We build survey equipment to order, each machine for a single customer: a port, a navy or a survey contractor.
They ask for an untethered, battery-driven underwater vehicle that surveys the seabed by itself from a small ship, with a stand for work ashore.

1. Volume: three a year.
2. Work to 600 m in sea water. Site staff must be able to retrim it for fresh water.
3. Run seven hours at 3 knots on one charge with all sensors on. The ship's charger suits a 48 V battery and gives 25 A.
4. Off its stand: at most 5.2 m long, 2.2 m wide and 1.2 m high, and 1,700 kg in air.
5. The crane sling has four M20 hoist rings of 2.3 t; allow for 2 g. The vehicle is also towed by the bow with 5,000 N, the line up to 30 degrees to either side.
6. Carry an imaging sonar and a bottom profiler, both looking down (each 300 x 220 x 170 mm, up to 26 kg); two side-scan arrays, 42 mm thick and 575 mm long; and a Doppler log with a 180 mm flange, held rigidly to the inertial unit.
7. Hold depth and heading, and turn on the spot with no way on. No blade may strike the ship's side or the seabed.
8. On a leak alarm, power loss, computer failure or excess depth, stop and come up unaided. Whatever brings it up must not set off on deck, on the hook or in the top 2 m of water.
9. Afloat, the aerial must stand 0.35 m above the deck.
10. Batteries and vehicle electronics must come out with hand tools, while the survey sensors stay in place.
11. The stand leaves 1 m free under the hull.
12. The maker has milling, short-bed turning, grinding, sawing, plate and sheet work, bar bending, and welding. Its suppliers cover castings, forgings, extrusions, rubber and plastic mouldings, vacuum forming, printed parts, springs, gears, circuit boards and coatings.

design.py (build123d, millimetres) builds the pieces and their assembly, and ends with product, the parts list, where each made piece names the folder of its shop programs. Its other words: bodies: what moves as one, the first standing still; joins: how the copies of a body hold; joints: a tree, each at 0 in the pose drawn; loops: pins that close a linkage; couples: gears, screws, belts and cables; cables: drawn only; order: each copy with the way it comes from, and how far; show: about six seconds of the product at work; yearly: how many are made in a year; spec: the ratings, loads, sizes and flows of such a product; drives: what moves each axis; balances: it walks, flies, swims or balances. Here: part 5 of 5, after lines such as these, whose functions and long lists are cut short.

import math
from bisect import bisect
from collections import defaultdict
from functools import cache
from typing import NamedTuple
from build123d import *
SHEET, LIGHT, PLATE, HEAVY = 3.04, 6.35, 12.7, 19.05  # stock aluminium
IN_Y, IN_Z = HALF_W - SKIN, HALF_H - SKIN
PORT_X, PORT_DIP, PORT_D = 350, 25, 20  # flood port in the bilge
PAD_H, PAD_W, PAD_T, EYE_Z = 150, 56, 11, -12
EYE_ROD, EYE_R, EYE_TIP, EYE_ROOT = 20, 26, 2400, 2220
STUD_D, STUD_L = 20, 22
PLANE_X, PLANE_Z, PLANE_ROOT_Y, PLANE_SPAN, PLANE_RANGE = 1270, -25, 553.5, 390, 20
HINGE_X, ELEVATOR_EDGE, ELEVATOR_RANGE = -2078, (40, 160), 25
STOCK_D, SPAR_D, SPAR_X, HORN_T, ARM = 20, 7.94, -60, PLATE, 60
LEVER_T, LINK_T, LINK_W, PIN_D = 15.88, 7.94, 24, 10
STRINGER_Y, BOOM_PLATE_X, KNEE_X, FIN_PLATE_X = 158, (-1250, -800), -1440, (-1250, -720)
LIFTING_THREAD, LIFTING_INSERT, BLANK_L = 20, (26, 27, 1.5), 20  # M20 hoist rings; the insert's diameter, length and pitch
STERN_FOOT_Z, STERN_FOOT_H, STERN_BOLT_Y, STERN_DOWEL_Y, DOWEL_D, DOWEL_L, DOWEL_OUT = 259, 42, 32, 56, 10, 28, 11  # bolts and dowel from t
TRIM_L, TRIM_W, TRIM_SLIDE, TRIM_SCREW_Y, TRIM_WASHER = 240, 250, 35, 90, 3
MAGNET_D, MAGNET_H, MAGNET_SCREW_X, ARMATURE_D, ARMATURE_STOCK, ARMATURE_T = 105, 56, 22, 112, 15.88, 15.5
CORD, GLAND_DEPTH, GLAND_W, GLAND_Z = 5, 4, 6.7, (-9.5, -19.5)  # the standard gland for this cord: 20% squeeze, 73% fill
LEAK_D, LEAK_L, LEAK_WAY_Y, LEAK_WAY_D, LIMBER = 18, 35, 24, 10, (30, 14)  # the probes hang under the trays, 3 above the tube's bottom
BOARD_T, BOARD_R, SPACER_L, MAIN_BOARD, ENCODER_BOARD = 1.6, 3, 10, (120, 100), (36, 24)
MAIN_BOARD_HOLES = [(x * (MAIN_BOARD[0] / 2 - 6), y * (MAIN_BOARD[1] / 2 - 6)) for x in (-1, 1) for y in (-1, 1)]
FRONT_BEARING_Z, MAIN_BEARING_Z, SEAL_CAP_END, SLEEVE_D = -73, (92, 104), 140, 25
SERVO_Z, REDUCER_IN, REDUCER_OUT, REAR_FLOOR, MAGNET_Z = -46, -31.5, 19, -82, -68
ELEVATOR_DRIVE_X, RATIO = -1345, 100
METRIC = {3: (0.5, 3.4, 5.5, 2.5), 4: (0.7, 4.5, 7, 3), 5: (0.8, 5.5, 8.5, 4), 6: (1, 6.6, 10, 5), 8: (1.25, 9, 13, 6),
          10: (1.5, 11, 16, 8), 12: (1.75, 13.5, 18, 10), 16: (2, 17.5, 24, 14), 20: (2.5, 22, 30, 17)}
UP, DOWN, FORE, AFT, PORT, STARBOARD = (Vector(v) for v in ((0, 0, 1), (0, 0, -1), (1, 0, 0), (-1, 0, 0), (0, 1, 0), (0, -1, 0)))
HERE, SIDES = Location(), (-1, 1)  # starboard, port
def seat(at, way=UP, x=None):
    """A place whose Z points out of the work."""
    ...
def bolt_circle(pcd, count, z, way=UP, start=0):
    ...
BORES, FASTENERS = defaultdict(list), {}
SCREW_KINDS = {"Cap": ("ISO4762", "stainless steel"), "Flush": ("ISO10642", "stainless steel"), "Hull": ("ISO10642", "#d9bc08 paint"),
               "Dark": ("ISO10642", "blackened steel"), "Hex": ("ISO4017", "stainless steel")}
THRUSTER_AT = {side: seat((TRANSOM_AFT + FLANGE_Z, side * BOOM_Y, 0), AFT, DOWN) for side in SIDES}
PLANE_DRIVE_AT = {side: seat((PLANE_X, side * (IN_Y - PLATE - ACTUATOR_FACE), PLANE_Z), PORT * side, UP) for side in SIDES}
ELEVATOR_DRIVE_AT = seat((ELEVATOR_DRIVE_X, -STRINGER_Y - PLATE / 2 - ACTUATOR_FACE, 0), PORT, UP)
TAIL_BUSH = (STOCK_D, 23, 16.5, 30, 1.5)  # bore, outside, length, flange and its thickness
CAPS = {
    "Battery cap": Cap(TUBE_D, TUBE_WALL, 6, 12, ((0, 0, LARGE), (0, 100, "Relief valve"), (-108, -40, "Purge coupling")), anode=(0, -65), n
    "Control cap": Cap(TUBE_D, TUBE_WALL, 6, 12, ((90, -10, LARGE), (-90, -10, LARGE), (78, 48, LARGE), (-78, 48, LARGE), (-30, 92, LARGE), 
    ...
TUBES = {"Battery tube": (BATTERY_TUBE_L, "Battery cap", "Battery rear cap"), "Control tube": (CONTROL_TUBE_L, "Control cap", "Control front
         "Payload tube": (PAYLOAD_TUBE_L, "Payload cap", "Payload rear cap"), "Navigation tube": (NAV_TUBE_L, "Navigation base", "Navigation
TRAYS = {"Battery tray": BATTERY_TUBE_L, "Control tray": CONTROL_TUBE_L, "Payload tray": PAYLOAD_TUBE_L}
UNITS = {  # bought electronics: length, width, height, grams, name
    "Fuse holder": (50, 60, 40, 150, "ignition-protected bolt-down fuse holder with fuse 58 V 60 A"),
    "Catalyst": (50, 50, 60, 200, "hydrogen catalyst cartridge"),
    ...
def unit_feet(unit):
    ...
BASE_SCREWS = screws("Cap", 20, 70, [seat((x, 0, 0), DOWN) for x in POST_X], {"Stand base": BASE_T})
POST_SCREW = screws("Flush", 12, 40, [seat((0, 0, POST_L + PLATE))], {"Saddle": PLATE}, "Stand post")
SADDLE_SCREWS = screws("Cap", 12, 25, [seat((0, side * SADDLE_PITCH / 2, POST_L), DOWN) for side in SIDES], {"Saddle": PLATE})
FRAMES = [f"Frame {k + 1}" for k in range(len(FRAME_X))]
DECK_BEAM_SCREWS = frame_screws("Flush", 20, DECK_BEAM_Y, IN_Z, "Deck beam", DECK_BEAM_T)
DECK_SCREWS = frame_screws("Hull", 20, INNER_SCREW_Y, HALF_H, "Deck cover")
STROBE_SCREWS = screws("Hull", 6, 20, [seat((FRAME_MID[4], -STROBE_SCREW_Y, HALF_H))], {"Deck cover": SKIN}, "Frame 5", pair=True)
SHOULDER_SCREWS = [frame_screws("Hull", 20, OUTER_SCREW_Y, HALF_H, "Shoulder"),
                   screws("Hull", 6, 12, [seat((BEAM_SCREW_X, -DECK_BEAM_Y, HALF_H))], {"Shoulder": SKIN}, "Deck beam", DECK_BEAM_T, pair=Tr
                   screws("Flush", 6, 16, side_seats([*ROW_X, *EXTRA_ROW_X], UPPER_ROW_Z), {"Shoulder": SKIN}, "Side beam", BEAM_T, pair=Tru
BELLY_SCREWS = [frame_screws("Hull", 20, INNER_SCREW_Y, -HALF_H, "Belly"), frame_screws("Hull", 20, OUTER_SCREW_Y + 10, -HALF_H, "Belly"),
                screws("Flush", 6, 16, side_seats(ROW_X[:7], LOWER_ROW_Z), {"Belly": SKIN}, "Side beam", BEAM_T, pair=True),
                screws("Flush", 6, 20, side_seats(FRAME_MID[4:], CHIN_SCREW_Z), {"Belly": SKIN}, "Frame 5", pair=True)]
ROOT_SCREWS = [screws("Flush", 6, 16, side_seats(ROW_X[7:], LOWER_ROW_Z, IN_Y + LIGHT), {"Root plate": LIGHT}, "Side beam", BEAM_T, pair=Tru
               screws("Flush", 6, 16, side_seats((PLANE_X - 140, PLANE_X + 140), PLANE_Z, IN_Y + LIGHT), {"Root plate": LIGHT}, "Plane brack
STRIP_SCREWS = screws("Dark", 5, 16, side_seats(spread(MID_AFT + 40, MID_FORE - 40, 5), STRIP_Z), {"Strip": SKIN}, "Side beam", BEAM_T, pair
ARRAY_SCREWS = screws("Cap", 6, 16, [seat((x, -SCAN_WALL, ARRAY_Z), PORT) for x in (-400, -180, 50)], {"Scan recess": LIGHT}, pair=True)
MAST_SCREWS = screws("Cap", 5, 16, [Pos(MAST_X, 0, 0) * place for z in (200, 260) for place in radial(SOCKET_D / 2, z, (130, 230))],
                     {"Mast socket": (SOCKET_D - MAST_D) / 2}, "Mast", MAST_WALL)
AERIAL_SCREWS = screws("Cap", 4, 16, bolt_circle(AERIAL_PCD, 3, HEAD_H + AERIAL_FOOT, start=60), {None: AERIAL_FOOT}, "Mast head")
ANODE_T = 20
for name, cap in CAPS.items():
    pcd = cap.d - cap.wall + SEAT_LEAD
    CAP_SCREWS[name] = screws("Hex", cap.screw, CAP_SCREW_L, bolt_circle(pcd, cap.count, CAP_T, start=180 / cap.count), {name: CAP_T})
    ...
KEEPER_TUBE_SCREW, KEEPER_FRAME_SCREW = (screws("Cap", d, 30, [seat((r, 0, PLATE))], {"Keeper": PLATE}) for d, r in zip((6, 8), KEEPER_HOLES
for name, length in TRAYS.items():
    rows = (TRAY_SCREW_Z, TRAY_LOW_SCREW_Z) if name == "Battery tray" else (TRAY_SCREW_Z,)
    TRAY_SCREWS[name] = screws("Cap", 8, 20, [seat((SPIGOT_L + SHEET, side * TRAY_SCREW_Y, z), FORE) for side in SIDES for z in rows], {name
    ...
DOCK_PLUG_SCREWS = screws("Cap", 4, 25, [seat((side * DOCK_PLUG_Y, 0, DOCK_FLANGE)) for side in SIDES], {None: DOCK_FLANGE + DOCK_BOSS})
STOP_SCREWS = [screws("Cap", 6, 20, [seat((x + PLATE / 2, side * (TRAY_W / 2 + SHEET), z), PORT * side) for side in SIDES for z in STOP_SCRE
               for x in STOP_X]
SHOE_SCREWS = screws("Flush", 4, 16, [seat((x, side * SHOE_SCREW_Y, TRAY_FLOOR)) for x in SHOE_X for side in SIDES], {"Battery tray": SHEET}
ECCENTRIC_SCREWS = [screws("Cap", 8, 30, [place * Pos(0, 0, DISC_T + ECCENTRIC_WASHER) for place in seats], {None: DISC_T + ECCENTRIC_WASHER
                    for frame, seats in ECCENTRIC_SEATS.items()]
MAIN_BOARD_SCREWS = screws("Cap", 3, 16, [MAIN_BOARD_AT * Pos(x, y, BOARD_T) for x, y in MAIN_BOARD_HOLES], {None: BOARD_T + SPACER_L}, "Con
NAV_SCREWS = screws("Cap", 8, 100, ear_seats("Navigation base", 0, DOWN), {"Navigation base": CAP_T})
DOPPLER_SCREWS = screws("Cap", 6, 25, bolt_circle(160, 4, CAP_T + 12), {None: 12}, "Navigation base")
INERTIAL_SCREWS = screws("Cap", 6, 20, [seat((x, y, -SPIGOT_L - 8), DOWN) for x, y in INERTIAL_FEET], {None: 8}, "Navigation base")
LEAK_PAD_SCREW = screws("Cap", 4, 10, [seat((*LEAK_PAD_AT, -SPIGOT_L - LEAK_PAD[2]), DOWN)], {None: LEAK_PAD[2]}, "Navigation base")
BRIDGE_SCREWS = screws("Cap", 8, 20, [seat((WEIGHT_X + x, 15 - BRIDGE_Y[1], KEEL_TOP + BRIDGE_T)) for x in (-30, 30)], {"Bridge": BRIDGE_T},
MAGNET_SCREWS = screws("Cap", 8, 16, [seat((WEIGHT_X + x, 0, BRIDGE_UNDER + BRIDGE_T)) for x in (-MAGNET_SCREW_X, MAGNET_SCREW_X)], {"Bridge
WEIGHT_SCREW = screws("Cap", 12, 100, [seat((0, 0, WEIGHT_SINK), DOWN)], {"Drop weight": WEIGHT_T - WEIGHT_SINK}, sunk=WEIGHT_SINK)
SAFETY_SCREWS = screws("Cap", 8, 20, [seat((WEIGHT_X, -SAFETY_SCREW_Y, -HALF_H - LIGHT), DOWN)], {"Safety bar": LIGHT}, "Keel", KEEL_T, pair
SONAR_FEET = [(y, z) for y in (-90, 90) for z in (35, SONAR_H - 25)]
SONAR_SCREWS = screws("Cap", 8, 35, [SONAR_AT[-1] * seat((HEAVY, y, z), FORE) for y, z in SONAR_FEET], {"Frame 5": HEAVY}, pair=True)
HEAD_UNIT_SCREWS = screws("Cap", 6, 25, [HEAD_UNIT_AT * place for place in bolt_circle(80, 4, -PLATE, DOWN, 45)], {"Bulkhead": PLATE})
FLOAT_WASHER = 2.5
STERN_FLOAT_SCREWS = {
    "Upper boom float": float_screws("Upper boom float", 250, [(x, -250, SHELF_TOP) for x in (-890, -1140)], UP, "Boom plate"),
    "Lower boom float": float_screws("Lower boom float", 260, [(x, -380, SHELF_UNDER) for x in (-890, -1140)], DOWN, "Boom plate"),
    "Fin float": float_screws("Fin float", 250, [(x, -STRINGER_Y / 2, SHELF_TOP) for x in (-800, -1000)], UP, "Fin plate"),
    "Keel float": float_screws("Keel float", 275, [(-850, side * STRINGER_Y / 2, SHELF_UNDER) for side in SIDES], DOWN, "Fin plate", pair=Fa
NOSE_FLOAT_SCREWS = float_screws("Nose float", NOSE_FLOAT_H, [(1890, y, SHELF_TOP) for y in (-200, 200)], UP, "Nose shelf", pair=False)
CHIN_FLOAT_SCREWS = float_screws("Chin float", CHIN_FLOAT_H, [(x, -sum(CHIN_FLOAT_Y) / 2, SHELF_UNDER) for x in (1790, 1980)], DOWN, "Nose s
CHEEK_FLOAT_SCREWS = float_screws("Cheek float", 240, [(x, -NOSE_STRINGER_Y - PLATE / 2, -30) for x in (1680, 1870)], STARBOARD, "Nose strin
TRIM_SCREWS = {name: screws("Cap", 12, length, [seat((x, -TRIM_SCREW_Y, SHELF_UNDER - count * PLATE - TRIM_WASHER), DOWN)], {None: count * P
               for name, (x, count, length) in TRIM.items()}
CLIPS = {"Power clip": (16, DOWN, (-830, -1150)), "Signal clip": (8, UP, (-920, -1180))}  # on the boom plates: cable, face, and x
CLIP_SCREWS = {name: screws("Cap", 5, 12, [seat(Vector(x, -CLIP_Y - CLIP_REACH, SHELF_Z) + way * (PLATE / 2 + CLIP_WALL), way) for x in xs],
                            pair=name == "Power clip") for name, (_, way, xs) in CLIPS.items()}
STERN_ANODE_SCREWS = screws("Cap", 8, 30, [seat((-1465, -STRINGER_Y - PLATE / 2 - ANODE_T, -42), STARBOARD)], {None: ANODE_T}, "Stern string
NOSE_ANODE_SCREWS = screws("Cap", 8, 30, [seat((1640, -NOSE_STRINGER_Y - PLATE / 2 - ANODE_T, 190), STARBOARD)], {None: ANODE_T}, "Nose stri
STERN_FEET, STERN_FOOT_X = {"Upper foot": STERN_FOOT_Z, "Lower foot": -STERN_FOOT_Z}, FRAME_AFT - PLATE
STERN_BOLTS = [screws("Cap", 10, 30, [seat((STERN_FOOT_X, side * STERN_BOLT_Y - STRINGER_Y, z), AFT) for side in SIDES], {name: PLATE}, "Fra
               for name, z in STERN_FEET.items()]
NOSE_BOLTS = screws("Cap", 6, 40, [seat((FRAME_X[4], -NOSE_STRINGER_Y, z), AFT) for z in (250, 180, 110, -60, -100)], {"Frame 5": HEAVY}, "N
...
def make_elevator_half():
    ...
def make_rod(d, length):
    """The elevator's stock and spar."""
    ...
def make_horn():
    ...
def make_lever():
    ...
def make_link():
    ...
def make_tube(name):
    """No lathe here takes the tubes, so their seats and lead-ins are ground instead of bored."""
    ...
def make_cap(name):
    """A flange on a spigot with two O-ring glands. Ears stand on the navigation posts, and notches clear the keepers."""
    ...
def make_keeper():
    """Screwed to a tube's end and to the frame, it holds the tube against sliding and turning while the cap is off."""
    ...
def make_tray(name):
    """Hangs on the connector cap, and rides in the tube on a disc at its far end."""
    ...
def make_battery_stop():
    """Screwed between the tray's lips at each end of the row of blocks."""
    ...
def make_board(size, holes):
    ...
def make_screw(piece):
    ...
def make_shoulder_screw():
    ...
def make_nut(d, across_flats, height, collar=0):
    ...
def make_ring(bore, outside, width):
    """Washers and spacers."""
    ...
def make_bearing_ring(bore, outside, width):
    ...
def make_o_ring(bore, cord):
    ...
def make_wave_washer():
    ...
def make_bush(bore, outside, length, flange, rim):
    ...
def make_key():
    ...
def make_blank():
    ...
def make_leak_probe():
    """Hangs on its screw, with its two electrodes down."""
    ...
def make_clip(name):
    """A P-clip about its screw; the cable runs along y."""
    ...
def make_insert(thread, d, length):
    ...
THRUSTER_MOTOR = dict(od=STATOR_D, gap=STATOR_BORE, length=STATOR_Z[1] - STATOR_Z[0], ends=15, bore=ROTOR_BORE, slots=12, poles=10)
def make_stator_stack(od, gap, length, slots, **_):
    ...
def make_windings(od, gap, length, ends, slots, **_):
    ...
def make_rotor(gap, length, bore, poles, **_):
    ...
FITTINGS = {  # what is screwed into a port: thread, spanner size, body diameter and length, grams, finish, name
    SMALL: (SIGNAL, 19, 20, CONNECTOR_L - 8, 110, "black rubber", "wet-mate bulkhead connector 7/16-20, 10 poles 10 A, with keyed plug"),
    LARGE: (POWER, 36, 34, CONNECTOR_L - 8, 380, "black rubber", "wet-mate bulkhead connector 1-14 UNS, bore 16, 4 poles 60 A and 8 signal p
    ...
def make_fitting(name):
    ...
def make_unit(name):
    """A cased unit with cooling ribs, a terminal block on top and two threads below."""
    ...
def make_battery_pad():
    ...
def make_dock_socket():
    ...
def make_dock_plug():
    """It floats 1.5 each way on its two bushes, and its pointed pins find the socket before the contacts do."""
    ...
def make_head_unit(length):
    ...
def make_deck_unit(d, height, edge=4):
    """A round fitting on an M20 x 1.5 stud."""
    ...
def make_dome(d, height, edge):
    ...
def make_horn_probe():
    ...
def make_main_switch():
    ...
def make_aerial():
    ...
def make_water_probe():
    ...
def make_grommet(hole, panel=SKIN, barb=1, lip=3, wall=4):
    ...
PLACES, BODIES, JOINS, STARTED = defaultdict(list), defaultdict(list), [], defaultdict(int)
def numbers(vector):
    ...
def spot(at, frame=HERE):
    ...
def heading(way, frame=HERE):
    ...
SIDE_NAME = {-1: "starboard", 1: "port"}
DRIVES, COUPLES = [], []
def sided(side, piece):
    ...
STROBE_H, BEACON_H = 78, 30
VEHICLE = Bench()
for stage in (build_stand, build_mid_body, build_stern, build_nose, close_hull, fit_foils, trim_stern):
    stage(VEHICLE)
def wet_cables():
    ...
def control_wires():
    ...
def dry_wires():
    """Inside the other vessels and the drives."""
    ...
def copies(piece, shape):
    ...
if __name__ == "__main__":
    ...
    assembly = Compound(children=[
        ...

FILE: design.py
        *copies("Battery stop", make_battery_stop()),  # Battery stop
        *copies("Battery pad", make_battery_pad()),  # Battery pad
        *copies("Battery monitor", make_unit("Battery monitor")),  # Battery monitor
        *copies("Battery tube", make_tube("Battery tube")),  # Battery tube
        *copies("Hex screw M6x45", make_screw("Hex screw M6x45")),  # Hex screw M6x45
        *copies("Keeper", make_keeper()),  # Keeper
        *copies("Cap screw M6x30", make_screw("Cap screw M6x30")),  # Cap screw M6x30
        *copies("Battery rear cap", make_cap("Battery rear cap")),  # Battery rear cap
        *copies("Relief valve", make_fitting("Relief valve")),  # Relief valve
        *copies("Purge coupling", make_fitting("Purge coupling")),  # Purge coupling
        *copies("Control cap", make_cap("Control cap")),  # Control cap
        *copies("Depth sensor", make_fitting("Depth sensor")),  # Depth sensor
        *copies("Pressure switch", make_fitting("Pressure switch")),  # Pressure switch
        *copies("Depth switch", make_fitting("Depth switch")),  # Depth switch
        *copies("Control tray", make_tray("Control tray")),  # Control tray
        *copies("Contactor", make_unit("Contactor")),  # Contactor
        *copies("Main contactor", make_unit("Main contactor")),  # Main contactor
        *copies("Fuse block", make_unit("Fuse block")),  # Fuse block
        *copies("Branch fuses", make_unit("Branch fuses")),  # Branch fuses
        *copies("Charge isolator", make_unit("Charge isolator")),  # Charge isolator
        *copies("Standby charger", make_unit("Standby charger")),  # Standby charger
        *copies("Precharge unit", make_unit("Precharge unit")),  # Precharge unit
        *copies("Converter", make_unit("Converter")),  # Converter
        *copies("Thruster drive", make_unit("Thruster drive")),  # Thruster drive
        *copies("Foil drive", make_unit("Foil drive")),  # Foil drive
        *copies("Vehicle computer", make_unit("Vehicle computer")),  # Vehicle computer
        *copies("Emergency battery", make_unit("Emergency battery")),  # Emergency battery
        *copies("Leak probe", make_leak_probe()),  # Leak probe
        *copies("Tray grommet", make_grommet(LEAK_WAY_D, SHEET, barb=0.7, lip=2, wall=3)),  # Tray grommet
        *copies("Flush screw M4x10", make_screw("Flush screw M4x10")),  # Flush screw M4x10
        *copies("Blower", make_unit("Blower")),  # Blower
        *copies("Management board", make_board(MAIN_BOARD, MAIN_BOARD_HOLES)),  # Management board
        *copies("Control tube", make_tube("Control tube")),  # Control tube
        *copies("Control front cap", make_cap("Control front cap")),  # Control front cap
        *copies("Dock socket", make_dock_socket()),  # Dock socket
        *copies("Dock plug", make_dock_plug()),  # Dock plug
        *copies("Payload cap", make_cap("Payload cap")),  # Payload cap
        *copies("Payload tray", make_tray("Payload tray")),  # Payload tray
        *copies("Sonar transceiver", make_unit("Sonar transceiver")),  # Sonar transceiver
        *copies("Sonar computer", make_unit("Sonar computer")),  # Sonar computer
        *copies("Payload tube", make_tube("Payload tube")),  # Payload tube
        *copies("Payload rear cap", make_cap("Payload rear cap")),  # Payload rear cap
        *copies("Mast", make_mast()),  # Mast
        *copies("Mast head", make_turned("Mast head")),  # Mast head
        *copies("Cap screw M5x16", make_screw("Cap screw M5x16")),  # Cap screw M5x16
        *copies("Fin plate", make_fin_plate()),  # Fin plate
        *copies("Stern stringer", make_stern_stringer()),  # Stern stringer
        *copies("Boom plate", make_boom_plate()),  # Boom plate
        *copies("Boom knee", make_boom_knee()),  # Boom knee
        *copies("Knee lug", make_knee_lug()),  # Knee lug
        *copies("Upper foot", make_stern_foot("Upper foot")),  # Upper foot
        *copies("Lower foot", make_stern_foot("Lower foot")),  # Lower foot
        *copies("Cap screw M10x30", make_screw("Cap screw M10x30")),  # Cap screw M10x30
        *copies("Transom", make_transom()),  # Transom
        *copies("Fin", make_fin()),  # Fin
        *copies("Cap screw M6x40", make_screw("Cap screw M6x40")),  # Cap screw M6x40
        *copies("Thruster housing", make_turned("Thruster housing")),  # Thruster housing
        *copies("Thruster stator", make_stator_stack(**THRUSTER_MOTOR)),  # Thruster stator
        *copies("Thruster windings", make_windings(**THRUSTER_MOTOR)),  # Thruster windings
        *copies("Propeller shaft", make_propeller_shaft()),  # Propeller shaft
        *copies("Thruster rotor", make_rotor(**THRUSTER_MOTOR)),  # Thruster rotor
        *copies("Main bearing inner ring", make_bearing_ring(20, 27, 12)),  # Main bearing inner ring
        *copies("Main bearing outer ring", make_bearing_ring(27.6, 42, 12)),  # Main bearing outer ring
        *copies("Front bearing inner ring", make_bearing_ring(15, 20.4, 9)),  # Front bearing inner ring
        *copies("Front bearing outer ring", make_bearing_ring(21, 32, 9)),  # Front bearing outer ring
        *copies("Thruster front cap", make_turned("Thruster front cap")),  # Thruster front cap
        *copies("Cap screw M4x35", make_screw("Cap screw M4x35")),  # Cap screw M4x35
        *copies("Wave washer", make_wave_washer()),  # Wave washer
        *copies("Front cap O-ring", make_o_ring(86, 2.5)),  # Front cap O-ring
        *copies("Seal sleeve", make_turned("Seal sleeve")),  # Seal sleeve
        *copies("Seal cap O-ring", make_o_ring(42, 2.5)),  # Seal cap O-ring
        *copies("Seal cap", make_turned("Seal cap")),  # Seal cap
        *copies("Cap screw M5x25", make_screw("Cap screw M5x25")),  # Cap screw M5x25
        *copies("Link", make_link()),  # Link
        *copies("Link bush", make_bush(PIN_D, 12, 10, 18, 1)),  # Link bush
        *copies("Lever", make_lever()),  # Lever
        *copies("Shoulder screw", make_shoulder_screw()),  # Shoulder screw
        *copies("Trim plate", make_trim_plate()),  # Trim plate
        *copies("Trim washer", make_ring(13, 37, TRIM_WASHER)),  # Trim washer
        *copies("Cap screw M12x80", make_screw("Cap screw M12x80")),  # Cap screw M12x80
        *copies("Cap screw M12x55", make_screw("Cap screw M12x55")),  # Cap screw M12x55
        *copies("Power clip", make_clip("Power clip")),  # Power clip
        *copies("Cap screw M5x12", make_screw("Cap screw M5x12")),  # Cap screw M5x12
        *copies("Signal clip", make_clip("Signal clip")),  # Signal clip
        *copies("Anode", make_ring(9, 70, ANODE_T)),  # Anode
        *copies("Starboard upper boom float", make_stern_float("Upper boom float", -1)),  # Starboard upper boom float
        *copies("Float washer", make_ring(10.5, 30, FLOAT_WASHER)),  # Float washer
        *copies("Cap screw M10x120", make_screw("Cap screw M10x120")),  # Cap screw M10x120
        *copies("Port upper boom float", make_stern_float("Upper boom float", 1)),  # Port upper boom float
        *copies("Starboard lower boom float", make_stern_float("Lower boom float", -1)),  # Starboard lower boom float
        *copies("Port lower boom float", make_stern_float("Lower boom float", 1)),  # Port lower boom float
        *copies("Starboard fin float", make_stern_float("Fin float", -1)),  # Starboard fin float
        *copies("Port fin float", make_stern_float("Fin float", 1)),  # Port fin float
        *copies("Keel float", make_stern_float("Keel float")),  # Keel float
        *copies("Bulkhead", make_bulkhead()),  # Bulkhead
        *copies("Nose shelf", make_nose_shelf()),  # Nose shelf
        *copies("Nose stringer", make_nose_stringer()),  # Nose stringer
        *copies("Stem", make_stem()),  # Stem
        *copies("Stem gusset", make_stem_gusset()),  # Stem gusset
        *copies("Bow eye", make_bow_eye()),  # Bow eye
        *copies("Obstacle sonar", make_head_unit(110)),  # Obstacle sonar
        *copies("Nose float", make_nose_float()),  # Nose float
        *copies("Chin float", make_chin_float()),  # Chin float
        *copies("Starboard cheek float", make_cheek_float(-1)),  # Starboard cheek float
        *copies("Port cheek float", make_cheek_float(1)),  # Port cheek float
        *copies("Side float", make_bay_float(SIDE_FLOAT, 0)),  # Side float
        *copies("Long side float", make_bay_float(SIDE_FLOAT, 2)),  # Long side float
        *copies("Flank float", make_bay_float(FLANK_FLOAT, 0)),  # Flank float
        *copies("Long flank float", make_bay_float(FLANK_FLOAT, 2)),  # Long flank float
        *copies("Centre float 1", make_centre_float(1)),  # Centre float 1
        *copies("Centre float 2", make_centre_float(2)),  # Centre float 2
        *copies("Centre float 3", make_centre_float(3)),  # Centre float 3
        *copies("Centre float 4", make_centre_float(4)),  # Centre float 4
        *copies("Deck beam", make_deck_beam()),  # Deck beam
        *copies("Starboard belly", make_belly(-1)),  # Starboard belly
        *copies("Flood port", make_grommet(PORT_D)),  # Flood port
        *copies("Hull screw M6x20", make_screw("Hull screw M6x20")),  # Hull screw M6x20
        *copies("Flush screw M6x16", make_screw("Flush screw M6x16")),  # Flush screw M6x16
        *copies("Starboard root plate", make_root_plate(-1)),  # Starboard root plate
        *copies("Strip", make_strip()),  # Strip
        *copies("Starboard shoulder", make_shoulder(-1)),  # Starboard shoulder
        *copies("Hull screw M6x12", make_screw("Hull screw M6x12")),  # Hull screw M6x12
        *copies("Dark screw M5x16", make_screw("Dark screw M5x16")),  # Dark screw M5x16
        *copies("Port belly", make_belly(1)),  # Port belly
        *copies("Port root plate", make_root_plate(1)),  # Port root plate
        *copies("Port shoulder", make_shoulder(1)),  # Port shoulder
        *copies("Deck cover", make_deck_cover()),  # Deck cover
        *copies("Acoustic modem", make_deck_unit(105, 55, 8)),  # Acoustic modem
        *copies("Lifting blank", make_blank()),  # Lifting blank
        *copies("Deck socket", make_deck_unit(75, 60, 3)),  # Deck socket
        *copies("Strobe", make_deck_unit(86, STROBE_H)),  # Strobe
        *copies("Strobe lens", make_dome(68, 85, 10)),  # Strobe lens
        *copies("Deck nut", make_nut(STUD_D, 30, 10)),  # Deck nut
        *copies("Mast probe", make_horn_probe()),  # Mast probe
        *copies("Main switch", make_main_switch()),  # Main switch
        *copies("Aerial", make_aerial()),  # Aerial
        *copies("Cap screw M4x16", make_screw("Cap screw M4x16")),  # Cap screw M4x16
        *copies("Lower stern shell", make_stern_shell(-1)),  # Lower stern shell
        *copies("Upper stern shell", make_stern_shell(1)),  # Upper stern shell
        *copies("Shell bush", make_turned("Shell bush")),  # Shell bush
        *copies("Flush screw M5x20", make_screw("Flush screw M5x20")),  # Flush screw M5x20
        *copies("Hull screw M5x20", make_screw("Hull screw M5x20")),  # Hull screw M5x20
        *copies("Trim hatch", make_trim_hatch()),  # Trim hatch
        *copies("Nose barrel", make_nose_barrel()),  # Nose barrel
        *copies("Probe carrier", make_probe_carrier()),  # Probe carrier
        *copies("Insert", make_insert(6, INSERT_D, INSERT_L)),  # Insert
        *copies("Water probe", make_water_probe()),  # Water probe
        *copies("Beacon", make_deck_unit(45, BEACON_H, 3)),  # Beacon
        *copies("Beacon lens", make_dome(28, 20, 12)),  # Beacon lens
        *copies("Starboard cleat", make_cleat(-1)),  # Starboard cleat
        *copies("Port cleat", make_cleat(1)),  # Port cleat
        *copies("Nose cap", make_nose_cap()),  # Nose cap
        *copies("Bow pad", make_bow_pad()),  # Bow pad
        *copies("Dark screw M3x20", make_screw("Dark screw M3x20")),  # Dark screw M3x20
        *copies("Dark screw M3x16", make_screw("Dark screw M3x16")),  # Dark screw M3x16
        *copies("Guard collar", make_turned("Guard collar")),  # Guard collar
        *copies("Outer strut", make_strut("Outer strut")),  # Outer strut
        *copies("Skeg", make_strut("Skeg")),  # Skeg
        *copies("Inner strut", make_strut("Inner strut")),  # Inner strut
        *copies("Guard ring", make_guard_ring()),  # Guard ring
        *copies("Tail lug", make_tail_lug()),  # Tail lug
        *copies("Hull screw M5x16", make_screw("Hull screw M5x16")),  # Hull screw M5x16
        *copies("Key", make_key()),  # Key
        *copies("Propeller hub", make_propeller_hub()),  # Propeller hub
        *copies("Right-hand blade", make_blade(1)),  # Right-hand blade
        *copies("Cap screw M4x50", make_screw("Cap screw M4x50")),  # Cap screw M4x50
        *copies("Propeller washer", make_ring(17, 30, 3)),  # Propeller washer
        *copies("Propeller nut", make_nut(16, 24, 14.8, 4.8)),  # Propeller nut
        *copies("Left-hand blade", make_blade(-1)),  # Left-hand blade
        *copies("Tail plate", make_tail_plate()),  # Tail plate
        *copies("Tail bush", make_bush(*TAIL_BUSH)),  # Tail bush
        *copies("Hull screw M6x25", make_screw("Hull screw M6x25")),  # Hull screw M6x25
        *copies("Horn", make_horn()),  # Horn
        *copies("Elevator stock", make_rod(STOCK_D, STOCK_L)),  # Elevator stock
        *copies("Elevator spar", make_rod(SPAR_D, SPAR_L)),  # Elevator spar
        *copies("Elevator half", make_elevator_half()),  # Elevator half
        *copies("Starboard plane lower half", make_plane_half("Starboard plane lower half", 1)),  # Starboard plane lower half
        *copies("Plane socket", make_plane_socket()),  # Plane socket
        *copies("Starboard plane upper half", make_plane_half("Starboard plane upper half", -1)),  # Starboard plane upper half
        *copies("Plane tip", make_plane_tip()),  # Plane tip
        *copies("Port plane lower half", make_plane_half("Port plane lower half", -1)),  # Port plane lower half
        *copies("Port plane upper half", make_plane_half("Port plane upper half", 1)),  # Port plane upper half
    ])


# ---------------------------------------------------------------- product
def made(material, finish, *names):
    return {name: {"folder": name.lower().replace(" ", "_").replace("-", "_"), "material": material, "finish": finish} for name in names}


def both(*names):
    return [sided(side, name) for name in names for side in SIDES]


def bought(name, material, finish, grams=None, threads=None):
    return {"bought": name, "material": material, "finish": finish, **({"grams": grams} if grams else {}), **({"threads": threads} if threads else {})}


def stud(d, length, pitch=None):
    return [{"male": True, "d": d, "pitch": pitch or METRIC[d][0], "from": [0, 0, 0], "to": [0, 0, -length]}]


def threads(d, depth, seats):
    return [{"male": False, "d": d, "pitch": METRIC[d][0], "from": numbers(place.position), "to": numbers((place * Pos(0, 0, -depth)).position)} for place in seats]


def hinge(name, at, axis, frame=HERE, reach=None, on="hull"):
    return {"name": name, "type": "hinge", "on": on, "moves": name, "at": spot(at, frame), "axis": heading(axis, frame), **({"range": [-reach, reach]} if reach else {})}


YELLOW, ALUMINIUM, FOLDING, STAINLESS = "#e6c80a", "aluminium 6061-T6", "aluminium 5052-H32", "stainless steel 316"
THRUSTER_MOTOR_NAME = "frameless brushless motor 90 x 100, bore 30, 48 V 28 A, 13 N m, Hall sensors"
SERVO_MOTOR_NAME = "frameless brushless servo motor 70 x 10, bore 40, 48 V, 0.75 N m, Hall sensors"
REDUCER_NAME = "strain wave reducer, hollow unit 20, 100 to 1, 40 N m, bore 21"
ARRAY_NAME, STROBE_NAME, BEACON_NAME = "side-scan sonar array 400 kHz, 575 long", "LED strobe lamp with its own battery, 600 m", "locator beacon lamp with its own battery, 600 m"
DECK_STUD = stud(STUD_D, STUD_L, 1.5)
PIECES = {
    **made("mild steel S235", "black paint", "Stand base"),
    **made("mild steel S235", "zinc steel", "Drop weight", "Trim plate"),
    **made("stainless steel 430", "stainless steel", "Armature"),
    **made(STAINLESS, "stainless steel", "Stand post", "Saddle", "Mast", "Mast head", "Stem", "Stem gusset", "Bow eye", "Propeller shaft", "Seal sleeve", "Output shaft",
           "Encoder rod", "Elevator stock", "Elevator spar", "Horn", "Lever", "Link"),
    **made(ALUMINIUM, "light grey paint", *FRAMES, "Side beam", "Plane bracket", "Upper rib", "Lower rib", "Bilge rib", "Cheek rib", "Brow lug", "Nose stringer",
           "Bulkhead", "Nose shelf"),
    **made(ALUMINIUM, "#c0281e paint", "Safety bar"),
    **made(ALUMINIUM, "#4a4a4c paint", "Mast socket", "Strip", "Deck beam"),
    **made(ALUMINIUM, f"{YELLOW} paint", "Keel", "Recess end", "Stern stringer", "Boom plate", "Boom knee", "Knee lug", "Fin plate", "Transom", "Fin", "Thruster housing", "Seal cap",
           "Guard collar", *STRUTS, "Tail lug", "Lifting boss", *STERN_FEET, "Shell bush"),
    **made(FOLDING, f"{YELLOW} paint", "Deck cover", *both("shoulder", "belly", "scan recess"), "Guard ring", "Trim hatch"),
    **made(ALUMINIUM, "aluminium", "Battery stop"),
    **made(FOLDING, "aluminium", "Bridge", *TRAYS),
    **made(ALUMINIUM, "#4a4a4c anodised aluminium", *TUBES, *CAPS, "Thruster front cap", "Propeller hub", "Actuator housing", "Output cap", "Rear cap"),
    **made(ALUMINIUM, "#9a9692 anodised aluminium", *both("root plate"), "Navigation post", "Plane socket", "Rotor hub", "Keeper"),
    **made("ASA", f"{YELLOW} plastic", *both("plane upper half", "plane lower half"), "Nose barrel", "Nose cap", "Upper stern shell", "Lower stern shell",
           "Elevator half", "Tail plate"),
    **made("PA12", f"{YELLOW} paint", "Plane tip"),
    **made("PA12", "black plastic", "Right-hand blade", "Left-hand blade", "Bow pad", "Probe carrier", *both("cleat")),
    **made("acetal (POM)", "white plastic", "Tray disc", "Tray shoe", "Eccentric"),
    **made("foam", "#e8833a foam", *[f"Centre float {k}" for k in range(1, 5)], "Side float", "Long side float", "Flank float", "Long flank float", "Nose float", "Chin float",
           "Keel float", *both("cheek float", "upper boom float", "lower boom float", "fin float")),
    **made("FR4", "green", "Management board", "Encoder board"),

    **{name: bought(f"{SCREW_KINDS[kind][0]} M{d}x{length}", STAINLESS, SCREW_KINDS[kind][1]) for name, (kind, d, length) in FASTENERS.items()},
    **{name: bought(sold, STAINLESS, finish, grams, stud(thread[0], thread[2], thread[1])) for name, (thread, *_, grams, finish, sold) in FITTINGS.items()},
    **{name: bought(sold, "aluminium", "#3b4450 paint", grams, threads(4, 9, [seat((*at, 0), DOWN) for at in unit_feet(name)])) for name, (*_, grams, sold) in UNITS.items()},
    "Propeller nut": bought("ISO7040 M16", STAINLESS, "stainless steel"),
    "Propeller washer": bought("ISO7089 M16", STAINLESS, "stainless steel"),
    "Trim washer": bought("large washer ISO 7093 M12", STAINLESS, "stainless steel", 22),
    "Dowel": bought(f"ISO2338 {DOWEL_D}x{DOWEL_L}", STAINLESS, "stainless steel"),
    "Lifting insert": bought("stainless thread insert for M20, outside M26 x 1.5, 27 long", STAINLESS, "stainless steel", 45,
                             stud(*LIFTING_INSERT) + threads(LIFTING_THREAD, LIFTING_INSERT[1], [HERE])),
    "Lifting blank": bought("blanking plug with hexagon socket, M20 thread, 20 long", STAINLESS, SCREW_KINDS["Hull"][1], 43, stud(LIFTING_THREAD, BLANK_L)),
    "Leak probe": bought("water leak probe, 5 V, two electrodes, M4", "acetal (POM)", "black plastic", 12, threads(4, 10, [seat((0, 0, 0), DOWN)])),
    "Leak pad": bought("water leak sensor pad, 5 V, two electrodes", "glass-epoxy board", "green", 3),
    "Wave washer": bought("wave spring washer for bearing 6201, 31.6 x 26.4 x 0.4, 50 N", "spring steel", "bright steel", 0.744) | {"flexible": True},
    "Eccentric washer": bought("ISO7089 M8", STAINLESS, "stainless steel"),
    **{name: bought(f"nylon P-clip for a {d} mm cable, M5", "PA6", "black plastic") for name, (d, *_) in CLIPS.items()},
    **{name: bought("rubber edge trim for 19 mm plate, cut to length", "rubber EPDM", "black rubber") for name in ("Slot trim", "Round trim")},
    "Deck nut": bought("ISO4035 M20x1.5", STAINLESS, "stainless steel"),
    "Float washer": bought("large washer ISO 7093 M10", STAINLESS, "stainless steel", 12),
    "Shoulder screw": bought("shoulder screw 10 x 10, M8, ISO 7379, stainless", STAINLESS, "stainless steel", 20, stud(8, 13)),
    "Key": bought("parallel key DIN6885 A 6 x 6 x 32, stainless", STAINLESS, "stainless steel", 9),
    "Spacer": bought("aluminium round spacer M3 x 10, plain, outside 6", "aluminium", "aluminium", 0.5),
    "Insert": {"bought": f"INSERT M6x{INSERT_L}"},
    "Encoder magnet": {"bought": "MAGNET 6x3"},  # magnetised across its diameter
    **{f"{name} bearing {ring} ring": {"bought": f"BEARING {size}"} for name, size in (("Main", 6004), ("Front", 6002)) for ring in ("inner", "outer")},
    **{f"{name} O-ring": {"bought": f"ORING {size}", "material": "rubber NBR"} for name, size in
       (("Doppler", "136x3"), ("Front cap", "86x2.5"), ("Seal cap", "42x2.5"), ("Output cap", "96x2.5"), ("Rear cap", "66x2.5"))},
    **{f"{name} O-ring": bought(f"O-ring {bore} x {CORD}, NBR 70", "rubber NBR", "black rubber") for name, bore in (("Vessel", 265), ("Navigation", 190))},
    "Shaft seal": bought("radial shaft seal with dirt lip DIN 3760 AS 25 x 35 x 7, NBR, stainless spring, 0.5 bar", "rubber NBR", "black rubber", 5),
    "Output seal": bought("radial shaft seal with dirt lip DIN 3760 AS 35 x 47 x 7, NBR, stainless spring, 0.5 bar", "rubber NBR", "black rubber", 8),
    "Output bush": bought("flanged plain bush 35 x 39 x 26, flange 47, plastic", "acetal (POM)", "dark grey plastic", 10),
    "Tail bush": bought("flanged plain bush 20 x 23 x 16.5, flange 30, plastic", "acetal (POM)", "dark grey plastic", 3),
    "Link bush": bought("flanged plain bush 10 x 12 x 10, flange 18, plastic", "acetal (POM)", "dark grey plastic", 1),
    "Thruster stator": bought(THRUSTER_MOTOR_NAME, "laminated silicon steel", "steel", 2650),
    "Thruster windings": bought(THRUSTER_MOTOR_NAME, "copper, potted", "copper", 550),
    "Thruster rotor": bought(THRUSTER_MOTOR_NAME, "steel ring with neodymium magnets", "nickel", 1280),
    "Servo stator": bought(SERVO_MOTOR_NAME, "laminated silicon steel", "steel", 89),
    "Servo windings": bought(SERVO_MOTOR_NAME, "copper, potted", "copper", 103),
    "Servo rotor": bought(SERVO_MOTOR_NAME, "steel ring with neodymium magnets", "nickel", 72),
    "Servo Hall board": bought(SERVO_MOTOR_NAME, "glass-epoxy board", "green", 3),
    "Reducer housing": bought(REDUCER_NAME, "alloy steel", "grey steel", 938),
    "Reducer output": bought(REDUCER_NAME, "bearing steel", "bright steel", 276, threads(4, 6, bolt_circle(46, 8, REDUCER_OUT))),
    "Reducer input": bought(REDUCER_NAME, "alloy steel", "bright steel", 120, threads(3, 4.5, bolt_circle(27.5, 6, REDUCER_IN, DOWN))),
    "Battery": bought("sealed lead-acid AGM battery 12 V 95 Ah, size L5", "lead and PP", "dark grey plastic", 27000),
    "Battery pad": bought("self-adhesive rubber pad 160 x 60 x 5, EPDM 60", "rubber EPDM", "black rubber"),
    "Dock socket": bought("blind-mate rack and panel socket, 56 poles 10 A, with hood", "PBT-GF30", "dark grey plastic", 90),
    "Dock plug": bought("blind-mate rack and panel plug, 56 poles 10 A, with hood, guide pins and floating bushes", "PBT-GF30", "dark grey plastic", 90),
    "Battery strap": bought("webbing strap 25 mm with cam buckle", "polyester fabric", "blue fabric") | {"flexible": True},
    "Inertial unit": bought("ring-laser inertial navigation unit 24 V 15 W", "aluminium", "#5b6470 paint", 4500),
    "Doppler log": bought("Doppler velocity log 1200 kHz, four beams at 30 degrees, 600 m, in an anodised 6061 housing", "aluminium and polyurethane", "#b5281e plastic", 2300),
    **{name: bought(sold, "polyurethane and ceramic", "black plastic", grams, threads(8, 18, [seat((0, y, z), FORE) for y, z in SONAR_FEET])) for name, sold, grams in
       (("Imaging sonar", "multibeam imaging sonar head 455 kHz, 600 m", 24000), ("Bottom profiler", "chirp sub-bottom profiler transducer 2 to 16 kHz, 600 m", 26000))},
    "Obstacle sonar": bought("obstacle avoidance sonar 675 kHz, 24 V", "polyurethane and ceramic", "black plastic", 2400, threads(6, 15, bolt_circle(80, 4, 0, DOWN, 45))),
    "Side-scan array": bought(ARRAY_NAME, "polyurethane and ceramic", "black plastic", 3200, threads(6, 12, [place * Pos(0, 0, -LIGHT) for place in ARRAY_SCREWS.seats[:3]])),
    "Array boot": bought(ARRAY_NAME, "polyurethane", f"{YELLOW} plastic", 160),
    "Aerial": bought("potted aerial with built-in satellite receiver and radio, 24 V 3 W, RS-485 socket, 600 m", "polyurethane", "#6e6a62 plastic", 110),
    "Acoustic modem": bought("acoustic modem 25 kHz, 24 V, with a socket in its M20 x 1.5 stud", "polyurethane and ceramic", "black plastic", 900, DECK_STUD),
    "Deck socket": bought("wet-mate deck socket for 25 A charging and Ethernet, with arming plug and release test plug, and a socket in its M20 x 1.5 stud", STAINLESS, "stainless steel", 900, DECK_STUD),
    "Main switch": bought("pressure-proof rotary switch 60 V 3 A with detent, and a socket in its M12 stud", STAINLESS, "stainless steel", 220, stud(12, 14)),
    "Strobe": bought(STROBE_NAME, "acetal (POM)", "black plastic", 700, DECK_STUD),
    "Strobe lens": bought(STROBE_NAME, "glass", "chrome", 400),
    "Beacon": bought(BEACON_NAME, "acetal (POM)", "black plastic", 110, DECK_STUD),
    "Beacon lens": bought(BEACON_NAME, "glass", "#cfd8d0 plastic", 20),
    "Mast probe": bought("sound-speed probe, 24 V, with a socket in its M12 stud", STAINLESS, "stainless steel", 300, stud(12, 13)),
    "Water probe": bought("conductivity and temperature probe, 24 V, with a socket in its M20 x 1.5 stud", "acetal (POM)", "black plastic", 40, stud(STUD_D, PROBE_STUD, 1.5)),
    "Release magnet": bought("permanent holding magnet with release coil 105 x 56, potted, ground and nickel plated, 24 V 28 W, 1600 N", "steel pot magnet", "nickel", 3100,
                             threads(8, 14, [seat((side * MAGNET_SCREW_X, 0, 0)) for side in SIDES])),
    "Anode": bought("zinc disc anode 70 x 20", "zinc", "zinc", 540),
    "Flood port": bought("rubber grommet for a 20 mm hole, 6.4 mm panel", "rubber EPDM", "black rubber", 4),
    "Tray grommet": bought("rubber grommet for a 10 mm hole, 3 mm panel", "rubber EPDM", "black rubber", 0.8),
    "Cable grommet": bought("split rubber grommet for a 26 mm hole, 6.4 mm panel", "rubber EPDM", "black rubber", 5),  # shut round the lead once its plug is through
    "Foot": bought("steel machine foot 60 x 50 with M12 stud, 20 kN", "steel", "black paint", 1100, stud(12, 16)),
}
ACTUATORS = {"starboard plane": PLANE_DRIVE_AT[-1], "port plane": PLANE_DRIVE_AT[1], "elevator lever": ELEVATOR_DRIVE_AT}

product = {
    "name": "SeaOtter MK 1 autonomous underwater vehicle",
    "yearly": 3,
    "pieces": PIECES,
    "bodies": dict(BODIES),
    # "press": inserts are melted in; bushes and lip seals are sold oversize and drawn at their bore's size; dowels and the bearings' inner rings are pressed
    # "tie": a battery strap is shut by its cam buckle. "glue": retaining compound, epoxy, or a pad's own adhesive. Every screw has thread locker
    "joins": JOINS,
    "joints": [
        *[hinge(f"{SIDE_NAME[side]} propeller", (0, 0, MAIN_BEARING_Z[1]), DOWN, THRUSTER_AT[side]) for side in SIDES],  # axis forward
        *[hinge(f"{SIDE_NAME[side]} plane", (PLANE_X, side * IN_Y, PLANE_Z), PORT, reach=PLANE_RANGE) for side in SIDES],
        hinge("elevator lever", (ELEVATOR_DRIVE_X, -STRINGER_Y, 0), PORT, reach=ELEVATOR_RANGE),
        hinge("link", (ELEVATOR_DRIVE_X, LINK_Y, -ARM), PORT, on="elevator lever"),
        hinge("elevator", (HINGE_X, 0, 0), PORT),
        *[hinge(f"{name} rotor", (0, 0, 0), UP, frame) for name, frame in ACTUATORS.items()],
    ],
    "loops": [{"between": ["link", "elevator"], "at": spot((HINGE_X, LINK_Y, -ARM)), "axis": heading(PORT)}],
    "couples": COUPLES,
    "drives": DRIVES,
    "balances": True,
    # 48 V bus: two banks of four 12 V 95 Ah blocks, each behind a 60 A fuse, through 60 A connectors and 2 x 10 mm2 (16 mm cable) to a pole of the main contactor.
    #   The main switch on the mast holds that contactor in, behind a 2 A fuse; it also drops out at 42 V. Switched off, the banks are parted,
    #   and feed only their monitors and the standby charger.
    #   Charging: deck socket, 4 mm2 (12 mm cable), charge isolator, and a 15 A fuse to each bank. The socket's pins are dead. The contacts of both battery monitors
    #   lie in the isolator's enable loop, so hydrogen, pressure or heat in either tube stops the charge. The posts wear rubber boots. Before and after a charge
    #   each tube is flushed with nitrogen, in by the purge coupling and its hose to the far end, and out by the relief valve.
    #   The drive contactor follows the main one by 25 mm2, and feeds the drives' fuses. The board first works the precharge unit across it (10 ohm into 6 mF: 5 A, 0.3 s),
    #   and closes it only on that unit's contact, at under 3 V and 140 A. It does not arm while the mirror contact shows the contactor shut.
    #   Thrusters: 28 A rated, 56 A peak, each on a 40 A fuse, 2 x 10 mm2 and a 40/60 A drive; a 16 mm cable carries 3 x 6 mm2 and the Hall signals.
    #   Bow planes and elevator: 3 A at the reducer's peak, each on a 10 A fuse, 2 x 1.5 mm2 and a 10/20 A drive; an 8 mm cable carries phases, Hall signals and the encoder.
    # 24 V rail: the 15 A converter, on a 10 A fuse behind the main contactor, set to 27.6 V. Its branch fuses feed the management board, the computer with the
    #   depth sensor, the blower, the modem and the navigation vessel (3 A each) and, by the payload link, the sonars and the water probe (10 A).
    # Emergency battery: the standby charger, on a 2 A fuse ahead of the main contactor, fills it at 1 A and floats it at 27.3 V, switched on or off.
    #   It gives current only when the converter fails with the arming plug in. It then feeds the board, the release and the mast's aerial and probe,
    #   so that the vehicle comes up and reports where it lies; at 23 V the board cuts it off. The computer is not backed.
    # 5 V: made on the management board. Strobe and beacon have batteries of their own.
    # Leak probes: two in each lying vessel and one in the navigation vessel, each vessel's pair on spare poles of its cable, all to the board.
    # Docks: every lead of the control front cap and the payload rear cap passes a blind-mate plug on the tray's disc.
    # Stop: the arming plug on the deck socket and the board's watchdog lie in series with the drive contactor's coil and with the five drives' safe torque off inputs.
    #   On leak, watchdog, loss of supply or the depth switch (63 bar; wired to the board alone, and it fails open) the board also feeds the release coil (1.3 A),
    #   which cancels the permanent magnet, and the weight falls. The magnet holds 1,600 N on the ground armature, three times the weight at 2 g.
    #   The arming plug and the pressure switch lie in series with that coil, so it has no supply on deck, under the crane or in less than 3 m of water.
    #   The board senses the coil by a trickle, and does not arm if it is open. Before a dive the test plug bridges the pressure switch,
    #   and the weight is dropped on to the safety bar, slackened by 4 mm, whose screws then lift it back.
    "cables": wet_cables() + control_wires() + dry_wires(),
    "order": VEHICLE.steps,
    "show": [
        {"move": {"starboard propeller": 540, "port propeller": -540}, "seconds": 1, "steady": True},
        {"move": {"starboard propeller": 1260, "port propeller": -1260, "elevator lever": -ELEVATOR_RANGE, "starboard plane": PLANE_RANGE, "port plane": PLANE_RANGE}, "seconds": 1.4},
        {"move": {"starboard propeller": 2340, "port propeller": -2340, "elevator lever": ELEVATOR_RANGE, "starboard plane": -PLANE_RANGE, "port plane": -PLANE_RANGE}, "seconds": 2},
        {"move": {"starboard propeller": 3240, "port propeller": -1440, "elevator lever": 0, "starboard plane": 0, "port plane": 0}, "seconds": 1.6},
    ],
    "spec": {"grams": 1500000 + 520000, "volts": 48, "run_hours": 7,
             "loads": [{"on": "Bow eye-1", "newtons": 5000, "way": heading(FORE.rotate(Axis.Z, 30)), "at": spot((EYE_TIP, 0, EYE_Z))}]},  # towing, with the line 30 degrees off
}
